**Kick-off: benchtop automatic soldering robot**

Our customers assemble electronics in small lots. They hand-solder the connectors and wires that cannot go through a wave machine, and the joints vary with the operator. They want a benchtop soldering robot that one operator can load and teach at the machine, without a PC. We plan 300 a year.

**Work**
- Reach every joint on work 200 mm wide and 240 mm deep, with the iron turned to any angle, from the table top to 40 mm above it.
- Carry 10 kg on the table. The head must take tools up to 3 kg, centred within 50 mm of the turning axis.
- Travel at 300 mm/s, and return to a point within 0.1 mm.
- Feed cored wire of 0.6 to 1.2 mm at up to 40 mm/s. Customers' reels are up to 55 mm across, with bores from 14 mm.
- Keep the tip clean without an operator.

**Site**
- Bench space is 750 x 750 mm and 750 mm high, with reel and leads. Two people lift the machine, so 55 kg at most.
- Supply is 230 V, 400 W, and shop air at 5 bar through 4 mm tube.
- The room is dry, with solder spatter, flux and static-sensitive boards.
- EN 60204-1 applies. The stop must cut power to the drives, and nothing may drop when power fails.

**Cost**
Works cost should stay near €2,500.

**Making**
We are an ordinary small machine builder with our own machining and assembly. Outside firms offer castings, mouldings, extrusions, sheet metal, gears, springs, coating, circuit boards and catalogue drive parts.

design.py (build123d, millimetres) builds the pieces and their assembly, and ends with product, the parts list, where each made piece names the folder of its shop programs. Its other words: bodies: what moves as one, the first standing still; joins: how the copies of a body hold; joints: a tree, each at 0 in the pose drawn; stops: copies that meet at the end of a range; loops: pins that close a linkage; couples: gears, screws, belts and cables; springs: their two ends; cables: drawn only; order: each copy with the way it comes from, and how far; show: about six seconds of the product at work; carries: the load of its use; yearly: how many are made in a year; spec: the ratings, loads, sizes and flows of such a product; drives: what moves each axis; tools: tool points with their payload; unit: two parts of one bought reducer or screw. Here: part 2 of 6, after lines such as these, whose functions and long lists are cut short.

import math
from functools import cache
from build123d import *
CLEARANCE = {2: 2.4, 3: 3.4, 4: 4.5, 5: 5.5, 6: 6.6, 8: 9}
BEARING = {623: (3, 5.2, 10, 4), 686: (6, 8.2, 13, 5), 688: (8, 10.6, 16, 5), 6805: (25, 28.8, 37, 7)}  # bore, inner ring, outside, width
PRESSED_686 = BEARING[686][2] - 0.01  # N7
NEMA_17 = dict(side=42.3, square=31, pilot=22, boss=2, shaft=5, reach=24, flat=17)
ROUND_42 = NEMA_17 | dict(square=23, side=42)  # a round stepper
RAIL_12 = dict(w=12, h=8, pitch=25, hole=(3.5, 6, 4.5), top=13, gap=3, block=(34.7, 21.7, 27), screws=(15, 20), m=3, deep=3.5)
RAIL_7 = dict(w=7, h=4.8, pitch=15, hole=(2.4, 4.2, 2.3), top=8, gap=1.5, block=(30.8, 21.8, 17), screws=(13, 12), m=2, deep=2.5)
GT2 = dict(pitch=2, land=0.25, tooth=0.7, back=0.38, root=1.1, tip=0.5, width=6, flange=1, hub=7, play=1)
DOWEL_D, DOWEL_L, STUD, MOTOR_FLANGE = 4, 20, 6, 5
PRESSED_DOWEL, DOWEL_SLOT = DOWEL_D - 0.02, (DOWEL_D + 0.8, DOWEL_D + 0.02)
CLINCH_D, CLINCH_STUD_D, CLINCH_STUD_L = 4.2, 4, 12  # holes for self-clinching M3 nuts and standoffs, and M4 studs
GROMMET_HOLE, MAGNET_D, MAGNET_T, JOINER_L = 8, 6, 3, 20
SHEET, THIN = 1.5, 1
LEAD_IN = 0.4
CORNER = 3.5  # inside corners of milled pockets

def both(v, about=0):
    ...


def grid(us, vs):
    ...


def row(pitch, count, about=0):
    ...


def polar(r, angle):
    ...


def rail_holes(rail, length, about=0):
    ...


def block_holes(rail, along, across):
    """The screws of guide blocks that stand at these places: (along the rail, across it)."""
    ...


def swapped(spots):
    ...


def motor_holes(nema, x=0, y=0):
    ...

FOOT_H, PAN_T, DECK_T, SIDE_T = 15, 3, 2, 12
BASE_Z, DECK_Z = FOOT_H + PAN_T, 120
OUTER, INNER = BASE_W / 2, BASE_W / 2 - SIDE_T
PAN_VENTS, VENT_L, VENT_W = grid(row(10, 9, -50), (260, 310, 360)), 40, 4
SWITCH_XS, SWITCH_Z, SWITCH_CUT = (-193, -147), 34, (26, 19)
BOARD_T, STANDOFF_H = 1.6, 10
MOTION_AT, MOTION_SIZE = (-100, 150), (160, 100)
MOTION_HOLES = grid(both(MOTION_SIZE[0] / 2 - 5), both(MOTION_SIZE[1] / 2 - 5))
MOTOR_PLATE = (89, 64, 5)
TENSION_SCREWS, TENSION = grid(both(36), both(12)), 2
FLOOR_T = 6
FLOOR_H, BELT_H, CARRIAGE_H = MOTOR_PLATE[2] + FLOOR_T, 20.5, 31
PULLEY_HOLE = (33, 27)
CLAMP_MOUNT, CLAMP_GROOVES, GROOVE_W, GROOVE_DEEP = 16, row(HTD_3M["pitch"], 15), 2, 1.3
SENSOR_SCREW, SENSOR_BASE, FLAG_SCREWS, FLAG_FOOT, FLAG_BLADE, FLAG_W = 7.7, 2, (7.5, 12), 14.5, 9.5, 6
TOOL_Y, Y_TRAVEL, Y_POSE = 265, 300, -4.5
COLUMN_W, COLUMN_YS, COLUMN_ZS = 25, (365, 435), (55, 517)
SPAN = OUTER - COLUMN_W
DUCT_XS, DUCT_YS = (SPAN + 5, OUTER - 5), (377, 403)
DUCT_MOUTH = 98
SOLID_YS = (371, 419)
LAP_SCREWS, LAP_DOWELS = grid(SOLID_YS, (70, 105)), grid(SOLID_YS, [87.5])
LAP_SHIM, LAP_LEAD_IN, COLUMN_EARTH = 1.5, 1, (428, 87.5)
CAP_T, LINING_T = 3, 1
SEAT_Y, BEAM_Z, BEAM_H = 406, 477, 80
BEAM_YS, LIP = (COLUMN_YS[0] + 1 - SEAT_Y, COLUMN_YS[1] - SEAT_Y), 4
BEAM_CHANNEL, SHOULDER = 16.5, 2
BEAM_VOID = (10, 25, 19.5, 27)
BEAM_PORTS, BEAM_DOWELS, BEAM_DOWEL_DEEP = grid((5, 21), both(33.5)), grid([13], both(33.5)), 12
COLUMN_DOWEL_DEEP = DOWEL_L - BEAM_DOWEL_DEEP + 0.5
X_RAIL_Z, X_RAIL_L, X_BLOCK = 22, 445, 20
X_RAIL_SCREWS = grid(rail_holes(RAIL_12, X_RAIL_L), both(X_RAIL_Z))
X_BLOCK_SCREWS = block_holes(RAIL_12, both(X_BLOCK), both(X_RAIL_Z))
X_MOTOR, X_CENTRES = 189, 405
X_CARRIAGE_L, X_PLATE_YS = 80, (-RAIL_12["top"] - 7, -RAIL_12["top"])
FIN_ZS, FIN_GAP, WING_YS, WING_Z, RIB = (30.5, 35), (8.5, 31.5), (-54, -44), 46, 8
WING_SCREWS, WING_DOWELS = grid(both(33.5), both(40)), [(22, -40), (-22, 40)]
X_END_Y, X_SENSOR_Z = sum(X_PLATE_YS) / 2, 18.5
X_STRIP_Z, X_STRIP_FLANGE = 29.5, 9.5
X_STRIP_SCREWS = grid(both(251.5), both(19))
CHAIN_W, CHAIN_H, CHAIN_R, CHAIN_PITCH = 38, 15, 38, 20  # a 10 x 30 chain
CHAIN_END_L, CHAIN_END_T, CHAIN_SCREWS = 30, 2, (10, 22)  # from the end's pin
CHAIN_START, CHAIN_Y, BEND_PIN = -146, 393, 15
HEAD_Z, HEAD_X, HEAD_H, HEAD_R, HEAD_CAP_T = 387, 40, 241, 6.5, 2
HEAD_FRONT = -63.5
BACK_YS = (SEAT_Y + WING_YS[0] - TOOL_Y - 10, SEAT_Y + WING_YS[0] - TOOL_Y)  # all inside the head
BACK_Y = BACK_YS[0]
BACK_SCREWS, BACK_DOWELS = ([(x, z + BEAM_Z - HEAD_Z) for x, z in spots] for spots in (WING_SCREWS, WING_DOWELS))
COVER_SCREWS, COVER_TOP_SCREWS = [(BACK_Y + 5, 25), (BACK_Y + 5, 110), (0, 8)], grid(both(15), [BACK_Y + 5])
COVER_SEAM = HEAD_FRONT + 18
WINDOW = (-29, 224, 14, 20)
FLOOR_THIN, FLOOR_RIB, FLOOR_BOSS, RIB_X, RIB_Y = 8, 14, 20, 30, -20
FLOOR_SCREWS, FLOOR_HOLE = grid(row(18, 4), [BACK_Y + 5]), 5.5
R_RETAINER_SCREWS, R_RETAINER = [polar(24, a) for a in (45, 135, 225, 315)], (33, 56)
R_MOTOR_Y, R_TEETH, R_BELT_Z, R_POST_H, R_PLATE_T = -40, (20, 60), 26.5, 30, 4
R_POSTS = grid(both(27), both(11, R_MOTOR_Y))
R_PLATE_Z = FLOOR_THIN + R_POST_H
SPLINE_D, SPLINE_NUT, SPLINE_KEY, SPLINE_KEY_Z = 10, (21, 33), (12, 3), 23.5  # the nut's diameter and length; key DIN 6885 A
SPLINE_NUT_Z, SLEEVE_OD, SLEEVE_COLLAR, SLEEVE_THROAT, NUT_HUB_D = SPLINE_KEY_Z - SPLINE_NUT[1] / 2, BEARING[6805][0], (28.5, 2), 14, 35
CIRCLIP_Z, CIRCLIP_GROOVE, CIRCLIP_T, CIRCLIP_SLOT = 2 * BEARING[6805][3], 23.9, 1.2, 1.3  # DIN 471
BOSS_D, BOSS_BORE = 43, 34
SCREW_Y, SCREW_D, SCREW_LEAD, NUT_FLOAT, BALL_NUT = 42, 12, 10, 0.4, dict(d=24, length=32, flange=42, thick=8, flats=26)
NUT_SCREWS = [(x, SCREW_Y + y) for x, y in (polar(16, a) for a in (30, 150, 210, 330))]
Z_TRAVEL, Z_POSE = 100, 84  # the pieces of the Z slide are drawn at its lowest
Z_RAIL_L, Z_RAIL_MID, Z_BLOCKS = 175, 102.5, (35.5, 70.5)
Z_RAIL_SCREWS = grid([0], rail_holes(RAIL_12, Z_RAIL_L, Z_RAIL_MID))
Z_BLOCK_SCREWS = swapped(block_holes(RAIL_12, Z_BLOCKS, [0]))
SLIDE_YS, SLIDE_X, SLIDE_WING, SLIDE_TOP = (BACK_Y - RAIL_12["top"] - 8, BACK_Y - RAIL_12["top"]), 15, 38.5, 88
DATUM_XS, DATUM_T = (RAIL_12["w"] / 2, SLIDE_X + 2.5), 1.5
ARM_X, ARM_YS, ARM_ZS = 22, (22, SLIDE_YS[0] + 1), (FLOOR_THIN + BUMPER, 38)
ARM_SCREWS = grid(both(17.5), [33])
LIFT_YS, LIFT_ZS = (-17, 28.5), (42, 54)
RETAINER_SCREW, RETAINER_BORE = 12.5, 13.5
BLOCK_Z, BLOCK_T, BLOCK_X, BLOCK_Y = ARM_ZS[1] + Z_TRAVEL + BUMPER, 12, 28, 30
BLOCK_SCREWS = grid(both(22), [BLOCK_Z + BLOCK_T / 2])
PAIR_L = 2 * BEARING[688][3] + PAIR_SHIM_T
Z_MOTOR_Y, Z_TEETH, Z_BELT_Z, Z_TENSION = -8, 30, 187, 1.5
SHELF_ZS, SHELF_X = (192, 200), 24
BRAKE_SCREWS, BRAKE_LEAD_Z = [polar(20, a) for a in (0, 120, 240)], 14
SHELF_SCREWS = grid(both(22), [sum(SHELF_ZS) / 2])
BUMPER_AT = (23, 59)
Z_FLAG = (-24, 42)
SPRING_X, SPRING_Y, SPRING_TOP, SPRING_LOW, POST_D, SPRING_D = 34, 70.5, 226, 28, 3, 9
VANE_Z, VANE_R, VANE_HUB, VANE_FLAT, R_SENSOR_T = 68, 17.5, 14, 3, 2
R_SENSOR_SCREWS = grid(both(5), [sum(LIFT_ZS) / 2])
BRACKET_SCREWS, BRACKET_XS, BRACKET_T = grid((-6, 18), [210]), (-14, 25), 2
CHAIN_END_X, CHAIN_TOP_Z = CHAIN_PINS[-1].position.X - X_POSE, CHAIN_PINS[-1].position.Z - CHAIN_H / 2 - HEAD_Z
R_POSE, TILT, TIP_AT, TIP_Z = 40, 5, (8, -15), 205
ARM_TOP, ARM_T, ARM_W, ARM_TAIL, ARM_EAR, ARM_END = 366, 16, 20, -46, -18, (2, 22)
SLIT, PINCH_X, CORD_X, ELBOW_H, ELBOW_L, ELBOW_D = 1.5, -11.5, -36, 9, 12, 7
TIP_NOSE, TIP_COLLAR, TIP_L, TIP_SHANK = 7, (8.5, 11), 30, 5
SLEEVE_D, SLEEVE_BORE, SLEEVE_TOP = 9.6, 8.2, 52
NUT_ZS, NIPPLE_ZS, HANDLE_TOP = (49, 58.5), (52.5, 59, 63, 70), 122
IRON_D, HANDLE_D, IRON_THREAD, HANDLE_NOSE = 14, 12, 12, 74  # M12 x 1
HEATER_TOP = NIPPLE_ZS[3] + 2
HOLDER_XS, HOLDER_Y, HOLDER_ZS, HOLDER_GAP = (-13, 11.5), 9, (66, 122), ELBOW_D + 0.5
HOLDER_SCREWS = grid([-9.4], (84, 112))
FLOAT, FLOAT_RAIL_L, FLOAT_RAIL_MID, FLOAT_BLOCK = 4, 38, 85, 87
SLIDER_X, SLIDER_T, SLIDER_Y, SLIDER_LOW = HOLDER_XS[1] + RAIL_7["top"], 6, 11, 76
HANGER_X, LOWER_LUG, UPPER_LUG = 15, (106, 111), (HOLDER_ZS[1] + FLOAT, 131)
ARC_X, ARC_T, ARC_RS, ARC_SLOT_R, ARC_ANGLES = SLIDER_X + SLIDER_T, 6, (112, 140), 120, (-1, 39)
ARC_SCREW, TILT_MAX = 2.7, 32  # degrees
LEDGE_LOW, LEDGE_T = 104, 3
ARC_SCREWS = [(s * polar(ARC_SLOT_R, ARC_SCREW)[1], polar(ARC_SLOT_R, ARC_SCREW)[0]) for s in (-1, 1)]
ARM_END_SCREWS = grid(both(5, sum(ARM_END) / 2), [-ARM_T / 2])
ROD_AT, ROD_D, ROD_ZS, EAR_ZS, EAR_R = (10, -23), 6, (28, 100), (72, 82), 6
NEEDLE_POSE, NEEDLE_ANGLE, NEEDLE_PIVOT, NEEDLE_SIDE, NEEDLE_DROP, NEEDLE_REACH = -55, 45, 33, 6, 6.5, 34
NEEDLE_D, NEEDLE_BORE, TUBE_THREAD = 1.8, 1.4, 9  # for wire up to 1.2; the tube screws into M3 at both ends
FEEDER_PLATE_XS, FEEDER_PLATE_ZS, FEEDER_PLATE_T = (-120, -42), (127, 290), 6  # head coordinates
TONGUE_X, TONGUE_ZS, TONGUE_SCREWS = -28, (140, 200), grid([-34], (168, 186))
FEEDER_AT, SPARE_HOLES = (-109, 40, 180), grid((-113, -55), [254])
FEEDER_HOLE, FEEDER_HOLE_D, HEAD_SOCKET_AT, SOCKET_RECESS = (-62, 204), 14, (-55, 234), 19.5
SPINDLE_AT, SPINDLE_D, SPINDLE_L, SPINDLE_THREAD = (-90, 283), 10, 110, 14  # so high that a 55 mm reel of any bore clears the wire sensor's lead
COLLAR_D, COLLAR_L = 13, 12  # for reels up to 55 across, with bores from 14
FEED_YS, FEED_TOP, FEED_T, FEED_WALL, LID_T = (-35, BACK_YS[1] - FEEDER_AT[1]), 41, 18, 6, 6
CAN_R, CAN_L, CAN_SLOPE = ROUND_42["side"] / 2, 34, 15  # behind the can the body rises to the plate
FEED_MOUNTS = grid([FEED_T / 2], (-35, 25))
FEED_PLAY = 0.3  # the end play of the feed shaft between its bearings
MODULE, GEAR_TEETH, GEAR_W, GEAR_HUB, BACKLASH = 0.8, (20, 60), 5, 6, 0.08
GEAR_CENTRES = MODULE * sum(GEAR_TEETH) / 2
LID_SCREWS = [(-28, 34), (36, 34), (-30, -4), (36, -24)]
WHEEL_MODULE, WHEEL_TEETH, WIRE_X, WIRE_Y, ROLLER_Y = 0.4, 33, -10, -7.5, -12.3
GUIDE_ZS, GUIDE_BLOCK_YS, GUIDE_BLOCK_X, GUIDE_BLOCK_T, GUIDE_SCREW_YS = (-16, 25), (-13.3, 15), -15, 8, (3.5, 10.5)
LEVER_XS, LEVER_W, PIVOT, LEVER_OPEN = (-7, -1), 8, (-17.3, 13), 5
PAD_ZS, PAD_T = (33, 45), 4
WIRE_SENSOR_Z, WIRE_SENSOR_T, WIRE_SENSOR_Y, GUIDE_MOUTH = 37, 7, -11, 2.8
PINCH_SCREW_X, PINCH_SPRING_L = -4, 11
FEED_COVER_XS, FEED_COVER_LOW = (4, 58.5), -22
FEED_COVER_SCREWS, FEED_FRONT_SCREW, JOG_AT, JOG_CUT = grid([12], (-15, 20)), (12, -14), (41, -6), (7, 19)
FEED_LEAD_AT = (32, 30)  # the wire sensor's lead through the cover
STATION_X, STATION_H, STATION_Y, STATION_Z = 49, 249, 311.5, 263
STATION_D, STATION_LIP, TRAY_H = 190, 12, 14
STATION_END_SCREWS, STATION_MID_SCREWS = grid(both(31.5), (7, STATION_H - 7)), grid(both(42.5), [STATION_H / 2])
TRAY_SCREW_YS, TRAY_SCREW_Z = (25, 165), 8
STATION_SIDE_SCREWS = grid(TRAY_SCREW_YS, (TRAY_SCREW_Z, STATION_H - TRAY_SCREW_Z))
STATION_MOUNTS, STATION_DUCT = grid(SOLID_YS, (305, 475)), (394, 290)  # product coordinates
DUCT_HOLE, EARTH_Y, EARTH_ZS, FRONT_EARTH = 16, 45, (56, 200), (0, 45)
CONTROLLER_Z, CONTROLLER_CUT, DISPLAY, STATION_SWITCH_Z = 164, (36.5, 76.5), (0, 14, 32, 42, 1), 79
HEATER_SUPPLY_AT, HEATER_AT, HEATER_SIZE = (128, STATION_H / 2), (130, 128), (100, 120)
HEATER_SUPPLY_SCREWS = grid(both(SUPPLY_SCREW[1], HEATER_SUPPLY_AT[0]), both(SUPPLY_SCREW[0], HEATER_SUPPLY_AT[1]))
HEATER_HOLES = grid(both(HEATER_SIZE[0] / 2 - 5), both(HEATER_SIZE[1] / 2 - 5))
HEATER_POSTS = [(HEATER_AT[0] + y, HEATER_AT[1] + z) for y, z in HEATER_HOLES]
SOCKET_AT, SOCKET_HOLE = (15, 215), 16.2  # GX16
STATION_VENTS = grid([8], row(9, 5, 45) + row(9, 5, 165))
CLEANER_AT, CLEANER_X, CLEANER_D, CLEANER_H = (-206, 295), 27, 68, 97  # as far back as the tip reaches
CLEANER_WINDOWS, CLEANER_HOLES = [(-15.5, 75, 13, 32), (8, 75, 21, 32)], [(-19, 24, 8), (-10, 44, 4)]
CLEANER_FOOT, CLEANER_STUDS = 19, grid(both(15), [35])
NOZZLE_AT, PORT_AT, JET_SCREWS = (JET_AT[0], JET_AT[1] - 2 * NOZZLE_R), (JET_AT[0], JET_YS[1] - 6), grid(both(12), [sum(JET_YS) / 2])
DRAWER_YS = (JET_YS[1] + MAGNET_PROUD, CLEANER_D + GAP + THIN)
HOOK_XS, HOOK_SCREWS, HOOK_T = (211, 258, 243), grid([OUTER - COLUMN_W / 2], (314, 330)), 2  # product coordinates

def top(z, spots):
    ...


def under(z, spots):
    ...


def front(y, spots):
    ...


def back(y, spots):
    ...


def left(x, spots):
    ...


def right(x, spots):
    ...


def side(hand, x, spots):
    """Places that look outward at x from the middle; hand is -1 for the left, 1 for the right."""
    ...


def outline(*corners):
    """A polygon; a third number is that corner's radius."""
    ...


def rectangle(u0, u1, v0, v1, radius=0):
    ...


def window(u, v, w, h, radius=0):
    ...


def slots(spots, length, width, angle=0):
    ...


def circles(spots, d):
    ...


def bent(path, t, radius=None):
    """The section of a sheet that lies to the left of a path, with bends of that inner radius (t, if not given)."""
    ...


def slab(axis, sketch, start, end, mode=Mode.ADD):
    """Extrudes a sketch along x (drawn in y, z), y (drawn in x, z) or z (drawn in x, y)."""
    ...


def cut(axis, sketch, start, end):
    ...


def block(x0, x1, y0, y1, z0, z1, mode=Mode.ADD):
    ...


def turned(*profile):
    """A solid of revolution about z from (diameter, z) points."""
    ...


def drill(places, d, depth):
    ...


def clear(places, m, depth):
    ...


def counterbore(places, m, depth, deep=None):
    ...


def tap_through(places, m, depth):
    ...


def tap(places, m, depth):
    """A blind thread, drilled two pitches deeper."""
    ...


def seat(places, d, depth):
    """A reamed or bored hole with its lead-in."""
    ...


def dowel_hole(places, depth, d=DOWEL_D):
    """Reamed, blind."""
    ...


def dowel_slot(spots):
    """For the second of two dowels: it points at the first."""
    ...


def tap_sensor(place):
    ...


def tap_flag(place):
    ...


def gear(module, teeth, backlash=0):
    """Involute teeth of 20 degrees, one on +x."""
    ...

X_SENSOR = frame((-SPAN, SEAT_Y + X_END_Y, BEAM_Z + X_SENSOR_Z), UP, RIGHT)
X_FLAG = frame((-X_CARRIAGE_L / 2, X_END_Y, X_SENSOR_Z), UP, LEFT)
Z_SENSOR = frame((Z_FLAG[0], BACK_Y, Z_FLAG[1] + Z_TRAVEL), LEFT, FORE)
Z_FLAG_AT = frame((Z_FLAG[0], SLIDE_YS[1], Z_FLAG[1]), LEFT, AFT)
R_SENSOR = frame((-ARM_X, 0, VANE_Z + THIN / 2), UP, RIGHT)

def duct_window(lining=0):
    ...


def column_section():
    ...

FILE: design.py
def column(hand):
    half, middle = COLUMN_W / 2, hand * (OUTER - COLUMN_W / 2)
    lap, foot = half - SIDE_T - (LAP_SHIM if hand > 0 else 0), COLUMN_ZS[0]
    beam_dowels = [(SEAT_Y + y, BEAM_Z + z) for y, z in BEAM_DOWELS]
    with BuildPart() as post:
        slab("z", column_section(), *COLUMN_ZS)
        block(hand * lap, hand * half, *COLUMN_YS, foot, DECK_Z, Mode.SUBTRACT)  # laps inside the side plate
        cut("y", outline((hand * lap, foot), (hand * lap, foot + LAP_LEAD_IN), (hand * (lap - LAP_LEAD_IN), foot)), *COLUMN_YS)
        cut("x", rectangle(*DUCT_YS, 0, DUCT_MOUTH, CORNER), -half, half)  # the leads enter the duct here
        tap_through(side(hand, lap, LAP_SCREWS), 6, half + lap)
        seat(side(hand, lap, LAP_DOWELS[:1]), DOWEL_D, half + lap)
        cut("x", dowel_slot(LAP_DOWELS), *sorted(hand * x for x in (lap, lap - COLUMN_DOWEL_DEEP)))
        counterbore(side(hand, half, [(SEAT_Y + y, BEAM_Z + z) for y, z in BEAM_PORTS]), 6, COLUMN_W)
        dowel_hole(side(-hand, half, beam_dowels[:1]), COLUMN_DOWEL_DEEP)
        cut("x", dowel_slot(beam_dowels), *sorted(-hand * x for x in (half, half - COLUMN_DOWEL_DEEP)))
        tap_through(side(-hand, half, [(SEAT_Y + X_END_Y, BEAM_Z)]), 4, 6)
        tap(front(COLUMN_YS[0], [(x - middle, BEAM_Z + z) for x, z in X_STRIP_SCREWS if x * hand > 0]), 3, 8)
        tap(top(COLUMN_ZS[1], grid([0], SOLID_YS)), 3, 7)
        if hand < 0:
            tap(left(-half, STATION_MOUNTS), 5, 12)
            tap(right(half, [COLUMN_EARTH]), 4, 8)
            drill(left(-half, [STATION_DUCT]), DUCT_HOLE + 5, 7)  # clears the station's grommet
            tap_through([Pos(-middle, 0, 0) * X_SENSOR * Pos(x, 0, 0) for x in both(SENSOR_SCREW)], 2, 6)
            drill(right(half, [(SEAT_Y + X_END_Y + 7.5, BEAM_Z + X_SENSOR_Z)]), 4.5, 6)  # the sensor's lead
        else:
            tap(front(COLUMN_YS[0], [(x - middle, z) for x, z in HOOK_SCREWS]), 4, 8)
            drill(back(COLUMN_YS[1], [(-2.5, BEAM_Z)]), 8.5, COLUMN_YS[1] - DUCT_YS[1] + 3)  # the X motor's lead
    return post.part


def make_left_column():
    return column(-1)


def make_right_column():
    return column(1)


def make_lap_shim():
    """The bridge goes in with this much room. The shim is picked from sheets of 0.8 to 2 to fill what is left"""
    with BuildPart() as shim:
        slab("x", rectangle(COLUMN_YS[0] + 1, COLUMN_YS[1] - 1, COLUMN_ZS[0], DECK_Z - 1, 2), -LAP_SHIM, 0)
        clear(right(0, LAP_SCREWS), 6, LAP_SHIM)
        clear(right(0, LAP_DOWELS), DOWEL_D, LAP_SHIM)
    return shim.part


def make_column_cap():
    with BuildPart() as cap:
        slab("z", rectangle(*both(COLUMN_W / 2), *COLUMN_YS, 1), 0, CAP_T)
        clear(top(CAP_T, grid([0], SOLID_YS)), 3, CAP_T)
    return cap.part


def make_loom_cap():
    with BuildPart() as cap:
        add(make_column_cap())
        cut("z", duct_window(), 0, CAP_T)  # the loom leaves here
    return cap.part


def beam_section():
    (nose, rear), half = BEAM_YS, BEAM_H / 2
    upper = [(rear - FLOOR_T, BEAM_CHANNEL, 1), (-SHOULDER, BEAM_CHANNEL, 0.5), (-SHOULDER, half - LIP, 0.5), (nose, half - LIP, 0.5), (nose, half, 1), (rear, half, 1)]
    with BuildSketch() as section:
        add(outline(*upper, *[(y, -z, r) for y, z, r in upper[::-1]]))
        for s in (-1, 1):
            add(rectangle(*BEAM_VOID[:2], s * BEAM_VOID[2], s * BEAM_VOID[3], 0.8), mode=Mode.SUBTRACT)
    return section.sketch


def make_beam():
    rear = BEAM_YS[1]
    with BuildPart() as beam:
        slab("x", beam_section(), -SPAN, SPAN)
        block(-SPAN, SPAN, -SHOULDER, 0, *both(X_RAIL_Z + RAIL_12["w"] / 2), Mode.SUBTRACT)  # rail seats
        tap_through(front(0, X_RAIL_SCREWS), 3, BEAM_VOID[0] + 1)
        cut("y", slots([(X_MOTOR, 0)], *PULLEY_HOLE), rear - FLOOR_T, rear)
        tap_through(back(rear, [(X_MOTOR + x, z) for x, z in TENSION_SCREWS]), 4, FLOOR_T)
        drill(back(rear, [(X_MOTOR - X_CENTRES, 0)]), 6.1, FLOOR_T)
        tap_through(top(BEAM_H / 2, [(CHAIN_START - x, CHAIN_Y - SEAT_Y) for x in CHAIN_SCREWS]), 3, LIP)
        for hand in (-1, 1):
            tap(side(hand, SPAN, BEAM_PORTS), 6, 14)
            dowel_hole(side(hand, SPAN, BEAM_DOWELS), BEAM_DOWEL_DEEP, PRESSED_DOWEL)
    return beam.part


def make_x_carriage():
    half, rib = X_CARRIAGE_L / 2, BEAM_YS[1] + MOTOR_PLATE[2] - CARRIAGE_H
    upper = [(rib, RIB), (X_PLATE_YS[1], RIB), (X_PLATE_YS[1], FIN_ZS[1]), (WING_YS[1], FIN_ZS[1]), (WING_YS[1], WING_Z), (WING_YS[0], WING_Z), (WING_YS[0], FIN_ZS[0]), (X_PLATE_YS[0], FIN_ZS[0])]
    with BuildPart() as carriage:
        slab("x", outline(*upper, *[(y, -z) for y, z in upper[::-1]]), -half, half)  # the fins reach round the cover strip
        for x0, x1 in (FIN_GAP, (-FIN_GAP[1], -FIN_GAP[0])):  # a way to the blocks' screws
            cut("y", rectangle(x0, x1, *both(FIN_ZS[1] + 1.5), 5.5), WING_YS[0], X_PLATE_YS[0])
        clear(front(X_PLATE_YS[0], X_BLOCK_SCREWS), 3, X_PLATE_YS[1] - X_PLATE_YS[0])
        counterbore(front(X_PLATE_YS[0], grid(both(CLAMP_MOUNT), [0])), 4, rib - X_PLATE_YS[0], 7)
        tap_through(front(WING_YS[0], WING_SCREWS), 5, WING_YS[1] - WING_YS[0])
        seat(front(WING_YS[0], WING_DOWELS), PRESSED_DOWEL, WING_YS[1] - WING_YS[0])
        tap_flag(X_FLAG)
    return carriage.part


def make_x_cover_strip():
    with BuildPart() as strip:
        slab("x", bent([(X_STRIP_FLANGE, X_STRIP_Z), (0, X_STRIP_Z), (0, -X_STRIP_Z), (X_STRIP_FLANGE, -X_STRIP_Z)], SHEET), *both(SPAN - 1))
        slab("y", rectangle(*both(OUTER - 1), *both(X_STRIP_Z - 2 * SHEET - 1), 2), 0, SHEET)
        clear(front(0, X_STRIP_SCREWS), 3, SHEET)
    return strip.part


# ================================================================ head
def make_back_plate():
    t = BACK_YS[1] - BACK_Y
    with BuildPart() as plate:
        block(-HEAD_X, HEAD_X, *BACK_YS, FLOOR_RIB, HEAD_H)
        block(*DATUM_XS, BACK_Y - DATUM_T, BACK_Y, *both(Z_RAIL_L / 2, Z_RAIL_MID))  # the rail lies against one side of this rib, the bearing block against the other
        cut("y", window(*WINDOW, CORNER), *BACK_YS)
        counterbore(front(BACK_Y, BACK_SCREWS), 5, t)
        seat(front(BACK_Y, BACK_DOWELS[:1]), DOWEL_D, t)
        cut("y", dowel_slot(BACK_DOWELS), *BACK_YS)
        tap_through(front(BACK_Y, Z_RAIL_SCREWS + [(SPRING_X, SPRING_TOP)]), 3, t)
        tap_through(front(BACK_Y, TONGUE_SCREWS + BRACKET_SCREWS), 4, t)
        clear(front(BACK_Y, BLOCK_SCREWS + SHELF_SCREWS), 4, t)
        tap(under(FLOOR_RIB, FLOOR_SCREWS), 4, 11.5)
        tap_sensor(Z_SENSOR)
        for hand in (-1, 1):
            tap(side(hand, HEAD_X, COVER_SCREWS[:2]), 3, 6)
        tap(top(HEAD_H, COVER_TOP_SCREWS), 3, 7)
    return plate.part


def make_head_floor():
    """It hangs under the back plate in wide holes. With Z at its lowest the shaft centres it both ways, and then its screws are tightened."""
    nose = HEAD_FRONT + 0.3
    with BuildPart() as floor:
        slab("z", outline((-HEAD_X, nose, HEAD_R), (HEAD_X, nose, HEAD_R), (HEAD_X, BACK_YS[1]), (-HEAD_X, BACK_YS[1])), 0, FLOOR_THIN)
        rim = [(RIB_X, BACK_Y, CORNER + 2), (RIB_X, RIB_Y), (HEAD_X, RIB_Y), (HEAD_X, BACK_YS[1])]
        slab("z", outline(*rim, *[(-x, *rest) for x, *rest in rim[::-1]]), FLOOR_THIN, FLOOR_RIB)
        slab("z", circles([(0, 0)], BOSS_D), FLOOR_THIN, FLOOR_BOSS)
        seat(under(0, [(0, 0)]), BEARING[6805][2], 2 * BEARING[6805][3])
        drill(top(FLOOR_BOSS, [(0, 0)]), BOSS_BORE, FLOOR_BOSS)
        tap_through(top(FLOOR_THIN, R_RETAINER_SCREWS), 3, FLOOR_THIN)
        tap_through(top(FLOOR_THIN, R_POSTS + [BUMPER_AT]), 4, FLOOR_THIN)
        drill(top(FLOOR_RIB, FLOOR_SCREWS), FLOOR_HOLE, FLOOR_RIB)
        for hand in (-1, 1):
            tap(side(hand, HEAD_X, COVER_SCREWS[2:]), 3, 6)
    return floor.part


def spline_sleeve_profile():
    (collar, t), journal, bore, slot = SLEEVE_COLLAR, SLEEVE_OD - 0.01, SPLINE_NUT[0] + 0.02, CIRCLIP_Z + CIRCLIP_SLOT
    return [(SLEEVE_THROAT, -t), (collar, -t), (collar, 0), (journal, 0), (journal, CIRCLIP_Z), (CIRCLIP_GROOVE, CIRCLIP_Z), (CIRCLIP_GROOVE, slot), (journal, slot),
            (journal, R_PLATE_Z - LEAD_IN), (journal - 2 * LEAD_IN, R_PLATE_Z), (bore + 2 * LEAD_IN, R_PLATE_Z), (bore, R_PLATE_Z - LEAD_IN), (bore, SPLINE_NUT_Z), (SLEEVE_THROAT, SPLINE_NUT_Z)]


def make_spline_sleeve():
    """It carries the spline's nut in the floor's bearings. The key goes in through its wall, and the pulley keeps the key."""
    with BuildPart() as sleeve:
        add(turned(*spline_sleeve_profile()))
        cut("x", slots([(0, SPLINE_KEY_Z)], *SPLINE_KEY, 90), 0, SLEEVE_OD)
        block(SLEEVE_OD / 2 - 0.5, SLEEVE_OD, -5, 5, R_PLATE_Z - GT2["hub"], R_PLATE_Z, Mode.SUBTRACT)  # the pulley's flat
    return sleeve.part


def make_r_retainer():
    with BuildPart() as ring:
        slab("z", circles([(0, 0)], R_RETAINER[1]), -SHEET, 0)
        drill(top(0, [(0, 0)]), R_RETAINER[0], SHEET)
        clear(top(0, R_RETAINER_SCREWS), 3, SHEET)
    return ring.part


def make_retainer():
    with BuildPart() as plate:
        slab("z", window(0, 0, 2 * RETAINER_SCREW + 8, 22, 6), 0, SHEET)
        drill(top(SHEET, [(0, 0)]), RETAINER_BORE, SHEET)
        clear(top(SHEET, grid(both(RETAINER_SCREW), [0])), 3, SHEET)
    return plate.part


def make_r_motor_plate():
    with BuildPart() as plate:
        slab("z", window(0, 0, 66, 41, 3), 0, R_PLATE_T)
        seat(top(R_PLATE_T, [(0, 0)]), NEMA_17["pilot"] + 0.1, R_PLATE_T)
        clear(top(R_PLATE_T, motor_holes(NEMA_17)), 3, R_PLATE_T)
        cut("z", slots([(x, y - R_MOTOR_Y) for x, y in R_POSTS], CLEARANCE[4] + 2, CLEARANCE[4], 90), 0, R_PLATE_T)  # to tighten the belt
    return plate.part


def make_z_slide():
    (face, rear), low, step, ear = SLIDE_YS, ARM_ZS[0], ARM_ZS[1], Z_FLAG[1] + 4
    with BuildPart() as slide:
        slab("y", outline((-SLIDE_WING, low), (SLIDE_WING, low), (SLIDE_WING, step), (SLIDE_X, step, CORNER), (SLIDE_X, SLIDE_TOP, 2), (-SLIDE_X, SLIDE_TOP, 2), (-SLIDE_X, ear, CORNER), (-SLIDE_WING, ear, 2)), face, rear)
        block(-HEAD_X, HEAD_X, face, ARM_YS[1], low, step, Mode.SUBTRACT)  # the arm's seat
        counterbore(front(face, Z_BLOCK_SCREWS), 3, rear - face, 5)
        tap_through(front(face, ARM_SCREWS), 4, rear - face)
        tap_through(front(face, [(SPRING_X, SPRING_LOW)]), 3, rear - face)
        tap_through([Z_FLAG_AT * Pos(x, 0, 0) for x in FLAG_SCREWS], 2, rear - face)
    return slide.part


def make_z_arm():
    (y0, y1), (z0, z1) = ARM_YS, ARM_ZS
    with BuildPart() as arm:
        slab("x", outline((y0, z0), (y1, z0), (y1, z1), (LIFT_YS[1], z1), (LIFT_YS[1], LIFT_ZS[1]), (LIFT_YS[0], LIFT_ZS[1]), (LIFT_YS[0], LIFT_ZS[0]), (y0, LIFT_ZS[0])), -ARM_X, ARM_X)
        drill(under(z0, [(0, SCREW_Y)]), BALL_NUT["d"] + 2 * NUT_FLOAT, z1 - z0)  # the screw centres its nut, which is tightened with Z at its highest
        tap(under(z0, NUT_SCREWS), 4, 8)
        counterbore(front(y0, ARM_SCREWS), 4, y1 - y0, 5.5)
        seat(top(LIFT_ZS[1], [(0, 0)]), BEARING[688][2], 2 * BEARING[688][3])
        drill(top(LIFT_ZS[1], [(0, 0)]), RETAINER_BORE, LIFT_ZS[1] - LIFT_ZS[0])
        tap_through(top(LIFT_ZS[1], grid([0], both(RETAINER_SCREW))), 3, LIFT_ZS[1] - LIFT_ZS[0])
        tap(left(-ARM_X, R_SENSOR_SCREWS), 3, 7)
    return arm.part


def make_z_bearing_block():
    gap, floor = DATUM_XS[1], SLIDE_YS[0] - 1.5
    with BuildPart() as bearing:
        slab("z", outline((-BLOCK_X, BLOCK_Y, 4), (BLOCK_X, BLOCK_Y, 4), (BLOCK_X, BACK_Y), (gap, BACK_Y), (gap, floor, CORNER), (-gap, floor, CORNER), (-gap, BACK_Y), (-BLOCK_X, BACK_Y)), 0, BLOCK_T)
        seat(top(BLOCK_T, [(0, SCREW_Y)]), BEARING[688][2], PAIR_L)
        drill(top(BLOCK_T, [(0, SCREW_Y)]), RETAINER_BORE, BLOCK_T)
        tap_through(top(BLOCK_T, grid(both(RETAINER_SCREW), [SCREW_Y])), 3, BLOCK_T)
        tap_through(top(BLOCK_T, [BUMPER_AT]), 4, BLOCK_T)
        tap(back(BACK_Y, [(x, z - BLOCK_Z) for x, z in BLOCK_SCREWS]), 4, 11.5)
    return bearing.part


def make_z_motor_shelf():
    """The brake stands over the screw, and the motor before it in slots that tighten the belt."""
    t, nose = SHELF_ZS[1] - SHELF_ZS[0], Z_MOTOR_Y - SHELF_X
    edge = [(SHELF_X, nose, 4), (SHELF_X, BACK_Y - 20, CORNER + 2), (BLOCK_X, BACK_Y - 14, 2), (BLOCK_X, BACK_Y)]
    with BuildPart() as shelf:
        slab("z", outline(*edge, *[(-x, *rest) for x, *rest in edge[::-1]]), 0, t)
        seat(under(0, [(0, SCREW_Y)]), PRESSED_686, BEARING[686][3])  # this bearing takes the belt's pull; the screw slides in it
        drill(top(t, [(0, SCREW_Y)]), 10.5, t)
        tap_through(top(t, [(x, SCREW_Y + y) for x, y in BRAKE_SCREWS]), 3, t)
        for spots, width in (([(0, Z_MOTOR_Y)], NEMA_17["pilot"] + 0.2), (motor_holes(NEMA_17, 0, Z_MOTOR_Y), 3.6)):
            cut("z", slots(spots, width + 2 * Z_TENSION, width, 90), 0, t)
        tap(back(BACK_Y, [(x, t / 2) for x, z in SHELF_SCREWS]), 4, 11.5)
    return shelf.part


def make_shaft_cap():
    """A sleeve: the vane's screw clamps the shaft's bearings through it."""
    height = VANE_Z - LIFT_ZS[1]
    with BuildPart() as cap:
        add(turned((8.1, 0), (10.4, 0), (10.4, height), (8.1, height)))
    return cap.part


def make_r_vane():
    """A half disc: the sensor is dark on one side of R's zero and lit on the other, so the way home is always known."""
    with BuildSketch() as hole:
        Circle(4.05)
        add(rectangle(-5, 5, VANE_FLAT + 0.05, 5), mode=Mode.SUBTRACT)  # on the shaft's flat
    with BuildSketch() as flat:
        Circle(VANE_R)
        add(rectangle(*both(VANE_R), -VANE_R, 0), mode=Mode.SUBTRACT)
        Circle(VANE_HUB / 2)
        add(hole.sketch, mode=Mode.SUBTRACT)
    with BuildPart() as vane:
        slab("z", flat.sketch, 0, THIN)
    return vane.part


def make_r_sensor_plate():
    with BuildPart() as plate:
        slab("x", rectangle(-9, 9, LIFT_ZS[0] + 1, VANE_Z + 12, 2), -R_SENSOR_T, 0)
        clear(right(0, R_SENSOR_SCREWS), 3, R_SENSOR_T)
        tap_sensor(Pos(ARM_X, 0, 0) * R_SENSOR)
    return plate.part


def coil(outer, wire, length):
    with BuildPart() as spring:
        add(turned((outer - 2 * wire, 0), (outer, 0), (outer, length), (outer - 2 * wire, length)))
    return spring.part


BALANCE_SPRING = dict(outer=SPRING_D, wire=0.8, length=SPRING_TOP - SPRING_LOW - Z_POSE - POST_D)
FLOAT_SPRING = dict(outer=5.6, wire=0.5, length=UPPER_LUG[0] - LOWER_LUG[1])
PINCH_SPRING = dict(outer=5.6, wire=0.6, length=PINCH_SPRING_L)


def make_balance_spring():
    return coil(**BALANCE_SPRING)


def make_head_cover():
    """The left side and the front. A U so deep would strike the punch, so the right side is welded on."""
    x, nose = HEAD_X + SHEET, HEAD_FRONT - SHEET
    with BuildPart() as cover:
        slab("z", bent([(-x, BACK_YS[1]), (-x, nose), (x, nose), (x, COVER_SEAM)], SHEET, HEAD_R), 0, HEAD_H + HEAD_CAP_T)
        clear(left(-x, COVER_SCREWS), 3, SHEET)
    return cover.part


def make_head_cover_side():
    with BuildPart() as sheet:
        block(HEAD_X, HEAD_X + SHEET, COVER_SEAM, BACK_YS[1], 0, HEAD_H + HEAD_CAP_T)
        clear(right(HEAD_X + SHEET, COVER_SCREWS), 3, SHEET)
    return sheet.part


def make_head_cap():
    with BuildPart() as cap:
        slab("z", outline((-HEAD_X, HEAD_FRONT, HEAD_R), (HEAD_X, HEAD_FRONT, HEAD_R), (HEAD_X, BACK_YS[1]), (-HEAD_X, BACK_YS[1])), 0, HEAD_CAP_T)
        clear(top(HEAD_CAP_T, COVER_TOP_SCREWS), 3, HEAD_CAP_T)
        cut("z", slots(grid([0], row(8, 5, -25)), 44, VENT_W), 0, HEAD_CAP_T)  # vents for the motors
    return cap.part


def make_chain_bracket():
    reach = CHAIN_Y - TOOL_Y + CHAIN_W / 2
    with BuildPart() as bracket:
        slab("x", bent([(reach, CHAIN_TOP_Z), (BACK_YS[1], CHAIN_TOP_Z), (BACK_YS[1], BRACKET_SCREWS[0][1] - 7)], BRACKET_T), *BRACKET_XS)
        clear(front(BACK_YS[1], BRACKET_SCREWS), 4, BRACKET_T)
        drill(top(CHAIN_TOP_Z, [(CHAIN_END_X - x, CHAIN_Y - TOOL_Y) for x in CHAIN_SCREWS]), CLINCH_D, BRACKET_T)
    return bracket.part


# ================================================================ iron
def make_shaft_clamp():
    half, end = ARM_W / 2, TIP_AT[0] + ARC_X
    with BuildPart() as clamp:
        slab("z", outline((ARM_EAR, -half, 2), (10, -half, 6), (end - 8, ARM_END[0], 6), (end, ARM_END[0]), (end, ARM_END[1]), (end - 13, ARM_END[1], 6), (2, half, 6), (ARM_TAIL, half, 2), (ARM_TAIL, SLIT / 2), (ARM_EAR, SLIT / 2)), -ARM_T, 0)
        seat(top(0, [(0, 0)]), SPLINE_D, ARM_T)
        block(ARM_EAR, 0, *both(SLIT / 2), -ARM_T, 0, Mode.SUBTRACT)
        clear(front(-half, [(PINCH_X, -ARM_T / 2)]), 5, half)
        tap_through(front(0, [(PINCH_X, -ARM_T / 2)]), 5, half)
        tap_through(front(-half, [(0, -ARM_T / 2)]), 3, half)  # a set screw on the shaft's flat clocks the iron
        tap_through(front(0, [(CORD_X, -ARM_T / 2)]), 4, half)  # for the cord's clip
        tap(right(end, ARM_END_SCREWS), 4, 8)
    return clamp.part


def arc_point(r, angle):
    """On the arc plate: so far from the tip, so many degrees from upright."""
    return polar(r, 90 - angle)


def make_arc_plate():
    (inner, outer), (start, end), lug = ARC_RS, ARC_ANGLES, [y - TIP_AT[1] for y in ARM_END]
    with BuildSketch() as flat:
        Circle(outer)
        Circle(inner, mode=Mode.SUBTRACT)
        add(outline((0, 0), arc_point(2 * outer, end), arc_point(2 * outer, start)), mode=Mode.INTERSECT)
        fillet(flat.vertices(), 4)
        add(outline((lug[0], inner + 10), (lug[1], inner + 10), (lug[1], ARM_TOP - TIP_Z, 3), (lug[0], ARM_TOP - TIP_Z, 3)))
        fillet([v for v in flat.vertices() if abs(math.hypot(v.X, v.Y) - outer) < 0.01 and min(abs(v.X - y) for y in lug) < 0.01], CORNER)
        with BuildLine(mode=Mode.PRIVATE) as track:
            CenterArc((0, 0), ARC_SLOT_R, 90 - TILT_MAX - ARC_SCREW, TILT_MAX - TILT + 2 * ARC_SCREW)
        SlotArc(track.line.edges()[0], CLEARANCE[4], mode=Mode.SUBTRACT)
    with BuildPart() as plate:
        slab("x", flat.sketch, 0, ARC_T)
        clear(right(ARC_T, [(y - TIP_AT[1], z + ARM_TOP - TIP_Z) for y, z in ARM_END_SCREWS]), 4, ARC_T)
    return plate.part

def make_iron_slider():
    with BuildSketch() as ledge:
        Circle(ARC_RS[0] - 0.1)
        add(rectangle(*both(SLIDER_Y), LEDGE_LOW, ARC_RS[0]), mode=Mode.INTERSECT)
    with BuildPart() as slider:
        block(SLIDER_X, ARC_X, *both(SLIDER_Y), SLIDER_LOW, UPPER_LUG[1])
        block(8, SLIDER_X, *both(SLIDER_Y), *UPPER_LUG)  # seats the spring and stops the holder
        slab("x", ledge.sketch, ARC_X, ARC_X + LEDGE_T)  # rides on the arc's inner edge, so that the iron tilts about its tip
        counterbore(right(ARC_X, swapped(block_holes(RAIL_7, [FLOAT_BLOCK], [0]))), 2, SLIDER_T, 2)
        tap_through(right(ARC_X, ARC_SCREWS), 4, SLIDER_T)
        drill(top(UPPER_LUG[1], [(HANGER_X, 0)]), 4.2, UPPER_LUG[1] - UPPER_LUG[0])
    return slider.part


def make_iron_holder():
    (x0, x1), (x, y) = HOLDER_XS, ROD_AT
    with BuildPart() as holder:
        block(x0, x1, *both(HOLDER_Y), *HOLDER_ZS)
        block(x1, SLIDER_X - 0.5, *both(HOLDER_Y), *LOWER_LUG)
        slab("z", outline((x - EAR_R, 0), (x - EAR_R, y - EAR_R - 2), (x + EAR_R + 1, y - EAR_R - 2), (x + EAR_R + 1, -HOLDER_Y), (x1, -HOLDER_Y), (x1, 0)), *EAR_ZS)
        seat(top(HOLDER_ZS[1], [(0, 0)]), HANDLE_D, HOLDER_ZS[1] - HOLDER_ZS[0])
        drill(under(HOLDER_ZS[0], [(0, 0)]), IRON_D + 0.5, HANDLE_NOSE - HOLDER_ZS[0])
        block(x0, 0, *both(HOLDER_GAP / 2), *HOLDER_ZS, Mode.SUBTRACT)  # the iron slides out downward, with its cord in this gap
        clear(front(-HOLDER_Y, HOLDER_SCREWS), 3, HOLDER_Y)
        tap_through(front(0, HOLDER_SCREWS), 3, HOLDER_Y)
        tap_through(right(x1, grid([0], rail_holes(RAIL_7, FLOAT_RAIL_L, FLOAT_RAIL_MID))), 2, x1 - 3)
        tap_through(top(LOWER_LUG[1], [(HANGER_X, 0)]), 3, LOWER_LUG[1] - LOWER_LUG[0])
        seat(under(EAR_ZS[0], [ROD_AT]), ROD_D, EAR_ZS[1] - EAR_ZS[0])
        tap_through(front(y - EAR_R - 2, [(x, sum(EAR_ZS) / 2)]), 3, EAR_R + 2)
    return holder.part


def make_float_spring():
    return coil(**FLOAT_SPRING)


def make_iron_handle():
    low = NIPPLE_ZS[2]
    with BuildPart() as handle:
        add(turned((IRON_THREAD, low), (IRON_D, low), (IRON_D, HANDLE_NOSE), (HANDLE_D - 0.02, HANDLE_NOSE), (HANDLE_D - 0.02, HANDLE_TOP - 0.5), (HANDLE_D - 1, HANDLE_TOP), (7, HANDLE_TOP), (7, HEATER_TOP), (11, HEATER_TOP), (11, low + 7.5), (IRON_THREAD, low + 7.5)))
    return handle.part


def make_heater_nipple():
    z0, z1, z2, z3 = NIPPLE_ZS
    with BuildPart() as nipple:
        add(turned((SLEEVE_BORE, z0), (10.6, z0), (IRON_THREAD, z0 + 0.7), (IRON_THREAD, z1 - 2), (10.6, z1 - 2), (10.6, z1), (IRON_D, z1), (IRON_D, z2), (10.6, z2), (10.6, z2 + 2), (IRON_THREAD, z2 + 2), (IRON_THREAD, z3 - 0.7), (10.6, z3), (SLEEVE_BORE, z3)))
    return nipple.part


def make_tip_sleeve():
    with BuildPart() as sleeve:
        add(turned((5.6, TIP_NOSE), (SLEEVE_D - 1.6, TIP_NOSE), (SLEEVE_D, TIP_NOSE + 0.8), (SLEEVE_D, SLEEVE_TOP - 1.5), (10.8, SLEEVE_TOP - 1.5), (10.8, SLEEVE_TOP), (SLEEVE_BORE, SLEEVE_TOP), (SLEEVE_BORE, TIP_COLLAR[0]), (5.6, TIP_COLLAR[0])))
    return sleeve.part


def make_sleeve_nut():
    """Knurled; it draws the sleeve up, and with it the tip against the heater."""
    z0, z1 = NUT_ZS
    with BuildPart() as nut:
        add(turned((9.8, z0), (IRON_D - 1, z0), (IRON_D, z0 + 0.5), (IRON_D, z1), (IRON_THREAD, z1), (IRON_THREAD, z1 - 6.3), (11, z1 - 6.3), (11, SLEEVE_TOP - 1.5), (9.8, SLEEVE_TOP - 1.5)))
    return nut.part


def make_needle_rod():
    (z0, z1), (e0, e1), d = ROD_ZS, EAR_ZS, ROD_D - 0.04
    with BuildPart() as rod:
        add(turned((0, z0), (7.2, z0), (8, z0 + 0.4), (8, e0), (d, e0), (d, e1), (5, e1), (5, e1 + 0.8), (d, e1 + 0.8), (d, z1 - 0.4), (d - 0.8, z1), (0, z1)))
        block(-5, 5, -5, -2, z0, NEEDLE_PIVOT + 13, Mode.SUBTRACT)  # the clamp's seat
        tap_through(front(-2, [(0, NEEDLE_PIVOT)]), 3, 6)
    return rod.part


def make_needle_clamp():
    half = NEEDLE_SIDE - 2
    with BuildPart() as clamp:
        slab("y", rectangle(-7, NEEDLE_DROP + 4, -4.5, 4.5, 1.5), -half, half)
        seat(top(4.5, [(0, 0)]), 5, 9)
        clear(front(-half, [(NEEDLE_DROP, 0)]), 3, 2 * half)
        tap_through(left(-7, [(0, 0)]), 3, 7)
    return clamp.part


def make_needle_holder():
    with BuildPart() as holder:
        add(turned((NEEDLE_D, -16), (3.2, -16), (4.96, -12), (4.96, 15.6), (4.2, 16), (3, 16), (3, 16 - TUBE_THREAD), (2.5, 16 - TUBE_THREAD), (2.5, -6), (NEEDLE_D, -6.1)))
    return holder.part


# ================================================================ wire feeder
def make_feeder_plate():
    (x0, x1), (z0, z1), (t0, t1) = FEEDER_PLATE_XS, FEEDER_PLATE_ZS, TONGUE_ZS
    with BuildPart() as plate:
        slab("y", outline((x0, z0, 2), (x1, z0, 2), (x1, t0, CORNER), (TONGUE_X, t0, 2), (TONGUE_X, t1, 2), (x1, t1, CORNER), (x1, z1, 2), (x0, z1, 2)), 0, FEEDER_PLATE_T)
        clear(front(0, TONGUE_SCREWS + [(FEEDER_AT[0] + x, FEEDER_AT[2] + z) for x, z in FEED_MOUNTS] + SPARE_HOLES), 4, FEEDER_PLATE_T)
        clear(front(0, [SPINDLE_AT]), 5, FEEDER_PLATE_T)
        drill(front(0, [FEEDER_HOLE]), FEEDER_HOLE_D, FEEDER_PLATE_T)  # the feeder's lead
        drill(front(0, [HEAD_SOCKET_AT]), SOCKET_HOLE, FEEDER_PLATE_T)  # the iron plugs in here
        drill(back(FEEDER_PLATE_T, [HEAD_SOCKET_AT]), SOCKET_RECESS, FEEDER_PLATE_T - SHEET)
    return plate.part


def feeder_outline():
    """Round the pinion it has the motor's radius, so that body, lid and motor make one can."""
    (y0, y1), (cos, sin) = FEED_YS, polar(1, CAN_SLOPE)
    belly = [-GEAR_CENTRES - (CAN_R - y * sin) / cos for y in (-CAN_R, y1)]
    return outline((y0, FEED_TOP, 3), (y0, FEED_COVER_LOW, 3), (-CAN_R, FEED_COVER_LOW, CORNER), (-CAN_R, belly[0], CAN_R), (y1, belly[1]), (y1, FEED_TOP))


def make_feeder_body():
    with BuildSketch() as room:
        Circle(MODULE * GEAR_TEETH[1] / 2 + 2)
        with Locations((0, -GEAR_CENTRES)):
            Circle(MODULE * GEAR_TEETH[0] / 2 + 3)
        with Locations(*grid(GUIDE_SCREW_YS, GUIDE_ZS[1:])):
            Circle(4)
    with BuildPart() as body:
        slab("x", feeder_outline(), 0, FEED_T)
        cut("x", room.sketch, FEED_WALL, FEED_T)
        seat(right(FEED_WALL, [(0, 0)]), PRESSED_686, BEARING[686][3])
        drill(right(FEED_WALL, [(0, 0)]), 10.5, FEED_WALL)
        drill(right(FEED_WALL, [(0, -GEAR_CENTRES)]), 7, FEED_WALL)
        tap(right(FEED_T, LID_SCREWS), 3, 7.5)
        tap_through(left(0, grid(GUIDE_SCREW_YS, GUIDE_ZS) + [PIVOT]), 3, FEED_WALL)
        tap(left(0, grid(GUIDE_SCREW_YS, [WIRE_SENSOR_Z])), 3, 6.5)
        tap(back(FEED_YS[1], FEED_MOUNTS), 4, 11.5)
        tap(top(FEED_TOP, FEED_COVER_SCREWS) + front(FEED_YS[0], [FEED_FRONT_SCREW]), 3, 6)
    return body.part


def make_feeder_lid():
    with BuildPart() as lid:
        slab("x", feeder_outline(), 0, LID_T)
        seat(left(0, [(0, 0)]), PRESSED_686, BEARING[686][3])
        drill(left(0, [(0, 0)]), 10.5, LID_T)
        seat(right(LID_T, [(0, -GEAR_CENTRES)]), ROUND_42["pilot"] + 0.1, LID_T)
        counterbore(left(0, motor_holes(ROUND_42, 0, -GEAR_CENTRES)), 3, LID_T, 2)
        clear(left(0, LID_SCREWS), 3, LID_T)
    return lid.part


def spur(module, teeth, width, hub_d, hub_l, bore, backlash=BACKLASH):
    """The hub lies under z = 0, with a set screw on +x."""
    with BuildPart() as wheel:
        slab("z", gear(module, teeth, backlash), 0, width)
        slab("z", circles([(0, 0)], hub_d), -hub_l, 0)
        seat(under(-hub_l, [(0, 0)]), bore, hub_l + width)
        tap_through(right(hub_d / 2, [(0, -hub_l / 2)]), 3, hub_d / 2)
    return wheel.part


PINION = dict(module=MODULE, teeth=GEAR_TEETH[0], width=GEAR_W, hub_d=13, hub_l=GEAR_HUB, bore=NEMA_17["shaft"])
FEED_GEAR = dict(module=MODULE, teeth=GEAR_TEETH[1], width=GEAR_W, hub_d=16, hub_l=GEAR_HUB, bore=8)
FEED_WHEEL = dict(module=WHEEL_MODULE, teeth=WHEEL_TEETH, width=4, hub_d=11.6, hub_l=7, bore=6)


def make_feed_pinion():
    return spur(**PINION)


def make_feed_gear():
    return spur(**FEED_GEAR)


def make_feed_wheel():
    return spur(**FEED_WHEEL)  # its teeth drive and pierce the wire


def make_feed_shaft():
    shoulder, end = FEED_T - FEED_PLAY, FEED_T + BEARING[686][3]
    with BuildPart() as shaft:
        add(turned((0, -22), (5.2, -22), (5.99, -21.6), (5.99, FEED_WALL), (7.98, FEED_WALL), (7.98, shoulder), (5.99, shoulder), (5.99, end - 0.4), (5.2, end), (0, end)))
        block(2.5, 4, -4, 4, -22, -1, Mode.SUBTRACT)
        block(3.5, 5, -4, 4, FEED_WALL, FEED_T, Mode.SUBTRACT)
    return shaft.part


def make_feed_knob():
    with BuildPart() as knob:
        add(turned((6.1, 0), (13, 0), (14, 0.5), (14, 8.5), (13, 9), (6.1, 9)))
        tap_through(right(7, [(0, 4.5)]), 3, 7)
    return knob.part


def make_guide_block():
    half = GUIDE_BLOCK_T / 2
    with BuildPart() as guide:
        block(GUIDE_BLOCK_X, 0, *GUIDE_BLOCK_YS, -half, half)
        tap_through(top(half, [(WIRE_X, WIRE_Y)]), 5, GUIDE_BLOCK_T)
        counterbore(left(GUIDE_BLOCK_X, grid(GUIDE_SCREW_YS, [0])), 3, -GUIDE_BLOCK_X, 4.5)
        tap(front(GUIDE_BLOCK_YS[0], [(PINCH_SCREW_X, 0)]), 3, 9)
    return guide.part


def wire_guide(nose, body, *socket):
    """Screws into a guide block from z = 0 downward; socket: (diameter, depth) of its mouth."""
    t = GUIDE_BLOCK_T
    with BuildPart() as guide:
        add(turned((1.5, (GUIDE_MOUTH - 1.5) / 2 - t - nose), (GUIDE_MOUTH, -t - nose), (3.2, -t - nose), (3.2, -t), (4, -t), (5, -t + 0.5), (5, -1.5), (3.8, -1.5), (3.8, 0), (7, 0), (7, body - 0.5), (6, body), *[(d, body - depth) for d, depth in socket]))
    return guide.part


def make_inlet_guide():
    return wire_guide(4, 4, (3, 0), (3, 2), (1.5, 2.3))


def make_outlet_guide():
    return wire_guide(4, 26, (3, 0), (3, TUBE_THREAD), (2.5, TUBE_THREAD), (2.5, 24), (1.5, 24.2))


def make_pinch_lever():
    """A thumb on its pad lifts the roller off the wire."""
    rear = GUIDE_BLOCK_YS[0]
    nose, (y, z), high = rear - LEVER_W, PIVOT, PAD_ZS[1]
    heel = [(y + polar(math.hypot(rear - y, h), math.degrees(math.atan2(h, rear - y)) + LEVER_OPEN)[0], z + polar(math.hypot(rear - y, h), math.degrees(math.atan2(h, rear - y)) + LEVER_OPEN)[1]) for h in (0, high - z)]
    with BuildPart() as lever:
        pad = [(nose - PAD_T, heel[1][1], 2), (nose - PAD_T, PAD_ZS[0], 2), (nose, PAD_ZS[0] - PAD_T, CORNER)]
        slab("x", outline((nose, GUIDE_ZS[0] - 4, 2), (rear, GUIDE_ZS[0] - 4), (rear, -9, CORNER), (ROLLER_Y + 4, -3, 4), (ROLLER_Y + 4, 3, 4), (rear, 9, CORNER), *heel, *pad), *LEVER_XS)
        seat(left(LEVER_XS[0], [PIVOT]), 4, LEVER_XS[1] - LEVER_XS[0])
        tap_through(left(LEVER_XS[0], [(ROLLER_Y, 0)]), 3, LEVER_XS[1] - LEVER_XS[0])
        drill(front(nose, [(PINCH_SCREW_X, GUIDE_ZS[0])]), 4.2, LEVER_W)
    return lever.part


def make_pinch_spring():
    return coil(**PINCH_SPRING)


def make_feeder_cover():
    (x0, x1), nose, crown = FEED_COVER_XS, FEED_YS[0] - SHEET, FEED_TOP + SHEET
    with BuildPart() as cover:
        slab("x", bent([(FEED_YS[1] - 1, crown), (nose, crown), (nose, FEED_COVER_LOW)], SHEET), x0, x1 - 2 * SHEET - 0.5)
        slab("y", bent([(x1, 0), (x1, crown), (x0, crown)], SHEET), nose + 2 * SHEET + 0.5, FEED_YS[1] - 1)
        clear(top(crown, FEED_COVER_SCREWS), 3, SHEET)
        clear(front(nose, [FEED_FRONT_SCREW]), 3, SHEET)
        cut("y", window(*JOG_AT, *JOG_CUT), nose, nose + SHEET)
        drill(top(crown, [FEED_LEAD_AT]), GROMMET_HOLE, SHEET)
    return cover.part


def make_spool_spindle():
    """The reel hangs on it, and drags by its own weight."""
    with BuildPart() as spindle:
        slab("z", circles([(0, 0)], SPINDLE_D), 0, SPINDLE_L)
        tap(under(0, [(0, 0)]) + top(SPINDLE_L, [(0, 0)]), 5, SPINDLE_THREAD)
    return spindle.part


def make_spool_collar():
    """One at each end of the spindle. The reel is lifted over the front one."""
    bore, nose = CLEARANCE[5], SPINDLE_D + 0.5
    with BuildPart() as collar:
        add(turned((bore, 0), (COLLAR_D, 0), (COLLAR_D, COLLAR_L - 2), (nose, COLLAR_L), (bore, COLLAR_L)))
    return collar.part


# ================================================================ heater station
def make_station_case():
    x = STATION_X
    with BuildPart() as case:
        slab("z", bent([(x - STATION_LIP, 0), (x, 0), (x, STATION_D), (-x + SHEET + 0.2, STATION_D)], SHEET), 0, STATION_H)
        drill(front(0, STATION_MID_SCREWS[1:]), CLINCH_D, SHEET)
        clear(right(x, STATION_SIDE_SCREWS), 3, SHEET)
        clear(right(x, [(y - STATION_Y, z - STATION_Z) for y, z in STATION_MOUNTS]), 5, SHEET)
        drill(right(x, [(STATION_DUCT[0] - STATION_Y, STATION_DUCT[1] - STATION_Z)]), DUCT_HOLE, SHEET)
        drill(right(x, grid([EARTH_Y], EARTH_ZS)), CLINCH_STUD_D, SHEET)
        drill(right(x, HEATER_POSTS), CLINCH_D, SHEET)
        drill(back(STATION_D, [SOCKET_AT]), SOCKET_HOLE, SHEET)
        cut("y", slots(STATION_VENTS, 50, VENT_W), STATION_D - SHEET, STATION_D)
    return case.part


def make_station_lid():
    x = -STATION_X
    with BuildPart() as lid:
        slab("z", bent([(x, STATION_D), (x, 0), (x + STATION_LIP, 0)], SHEET), 0, STATION_H)
        drill(front(0, STATION_MID_SCREWS[:1]), CLINCH_D, SHEET)
        drill(left(x, [(EARTH_Y, EARTH_ZS[1])]), CLINCH_STUD_D, SHEET)
        clear(left(x, STATION_SIDE_SCREWS), 3, SHEET)
        clear(left(x, HEATER_SUPPLY_SCREWS), 4, SHEET)
    return lid.part


def make_station_tray():
    x, rear = STATION_X - SHEET, STATION_D - 2 * SHEET
    with BuildPart() as tray:
        slab("y", bent([(-x, TRAY_H), (-x, 0), (x, 0), (x, TRAY_H)], SHEET), 2 * SHEET + 1, rear)
        slab("x", bent([(0, TRAY_H), (0, 0), (rear, 0)], SHEET), *both(STATION_X - STATION_LIP - 0.5))
        drill(front(0, STATION_END_SCREWS[::2]), CLINCH_D, SHEET)
        drill(under(0, [(0, EARTH_Y)]), CLINCH_STUD_D, SHEET)
        for hand in (-1, 1):
            drill(side(hand, x, grid(TRAY_SCREW_YS, [TRAY_SCREW_Z])), CLINCH_D, SHEET)
    return tray.part


def make_station_front():
    with BuildPart() as plate:
        slab("y", rectangle(*both(STATION_X), 0, STATION_H, 3), -SHEET, 0)
        clear(front(-SHEET, STATION_END_SCREWS + STATION_MID_SCREWS), 3, SHEET)
        drill(back(0, [FRONT_EARTH]), CLINCH_STUD_D, SHEET)
        cut("y", window(0, CONTROLLER_Z, *CONTROLLER_CUT), -SHEET, 0)
        cut("y", window(0, STATION_SWITCH_Z, *SWITCH_CUT), -SHEET, 0)
    return plate.part


def bare_board(size, holes):
    with BuildPart() as board:
        slab("z", window(0, 0, *size), 0, BOARD_T)
        drill(top(BOARD_T, holes), 3.2, BOARD_T)
    return board.part


def make_motion_board():
    return bare_board(MOTION_SIZE, MOTION_HOLES)


def make_heater_board():
    return bare_board(HEATER_SIZE, HEATER_HOLES)


# ================================================================ tip cleaner and pendant hook
def make_cleaner_case():
    """The front, the top and the right side. The left side is welded on, and the drawer shuts the rear."""
    x, d, h, bend = CLEANER_X, CLEANER_D, CLEANER_H, 2 * SHEET + 0.5
    with BuildPart() as case:
        slab("z", bent([(-x, 0), (x, 0), (x, d)], SHEET), bend, h - bend)
        block(-x, x - bend, 0, SHEET, 0, h - SHEET)
        slab("y", bent([(x, h / 2), (x, h), (-x, h)], SHEET), bend, d)
        slab("y", bent([(x - CLEANER_FOOT, 0), (x, 0), (x, h / 2)], SHEET), DRAWER_YS[0], d)  # the foot, on which the drawer runs
        for u, v, w, high in CLEANER_WINDOWS:
            cut("y", window(u, v, w, high, 2), 0, SHEET)
        for u, v, size in CLEANER_HOLES:
            drill(front(0, [(u, v)]), size, SHEET)
        clear(top(h, JET_SCREWS), 3, SHEET)
        drill(top(SHEET, CLEANER_STUDS[1:]), CLINCH_STUD_D, SHEET)
    return case.part


def make_cleaner_side():
    x = -CLEANER_X
    with BuildPart() as wall:
        slab("y", bent([(x, CLEANER_H - SHEET), (x, 0), (x + CLEANER_FOOT, 0)], SHEET), SHEET, CLEANER_D)
        drill(top(SHEET, CLEANER_STUDS[:1]), CLINCH_STUD_D, SHEET)
    return wall.part
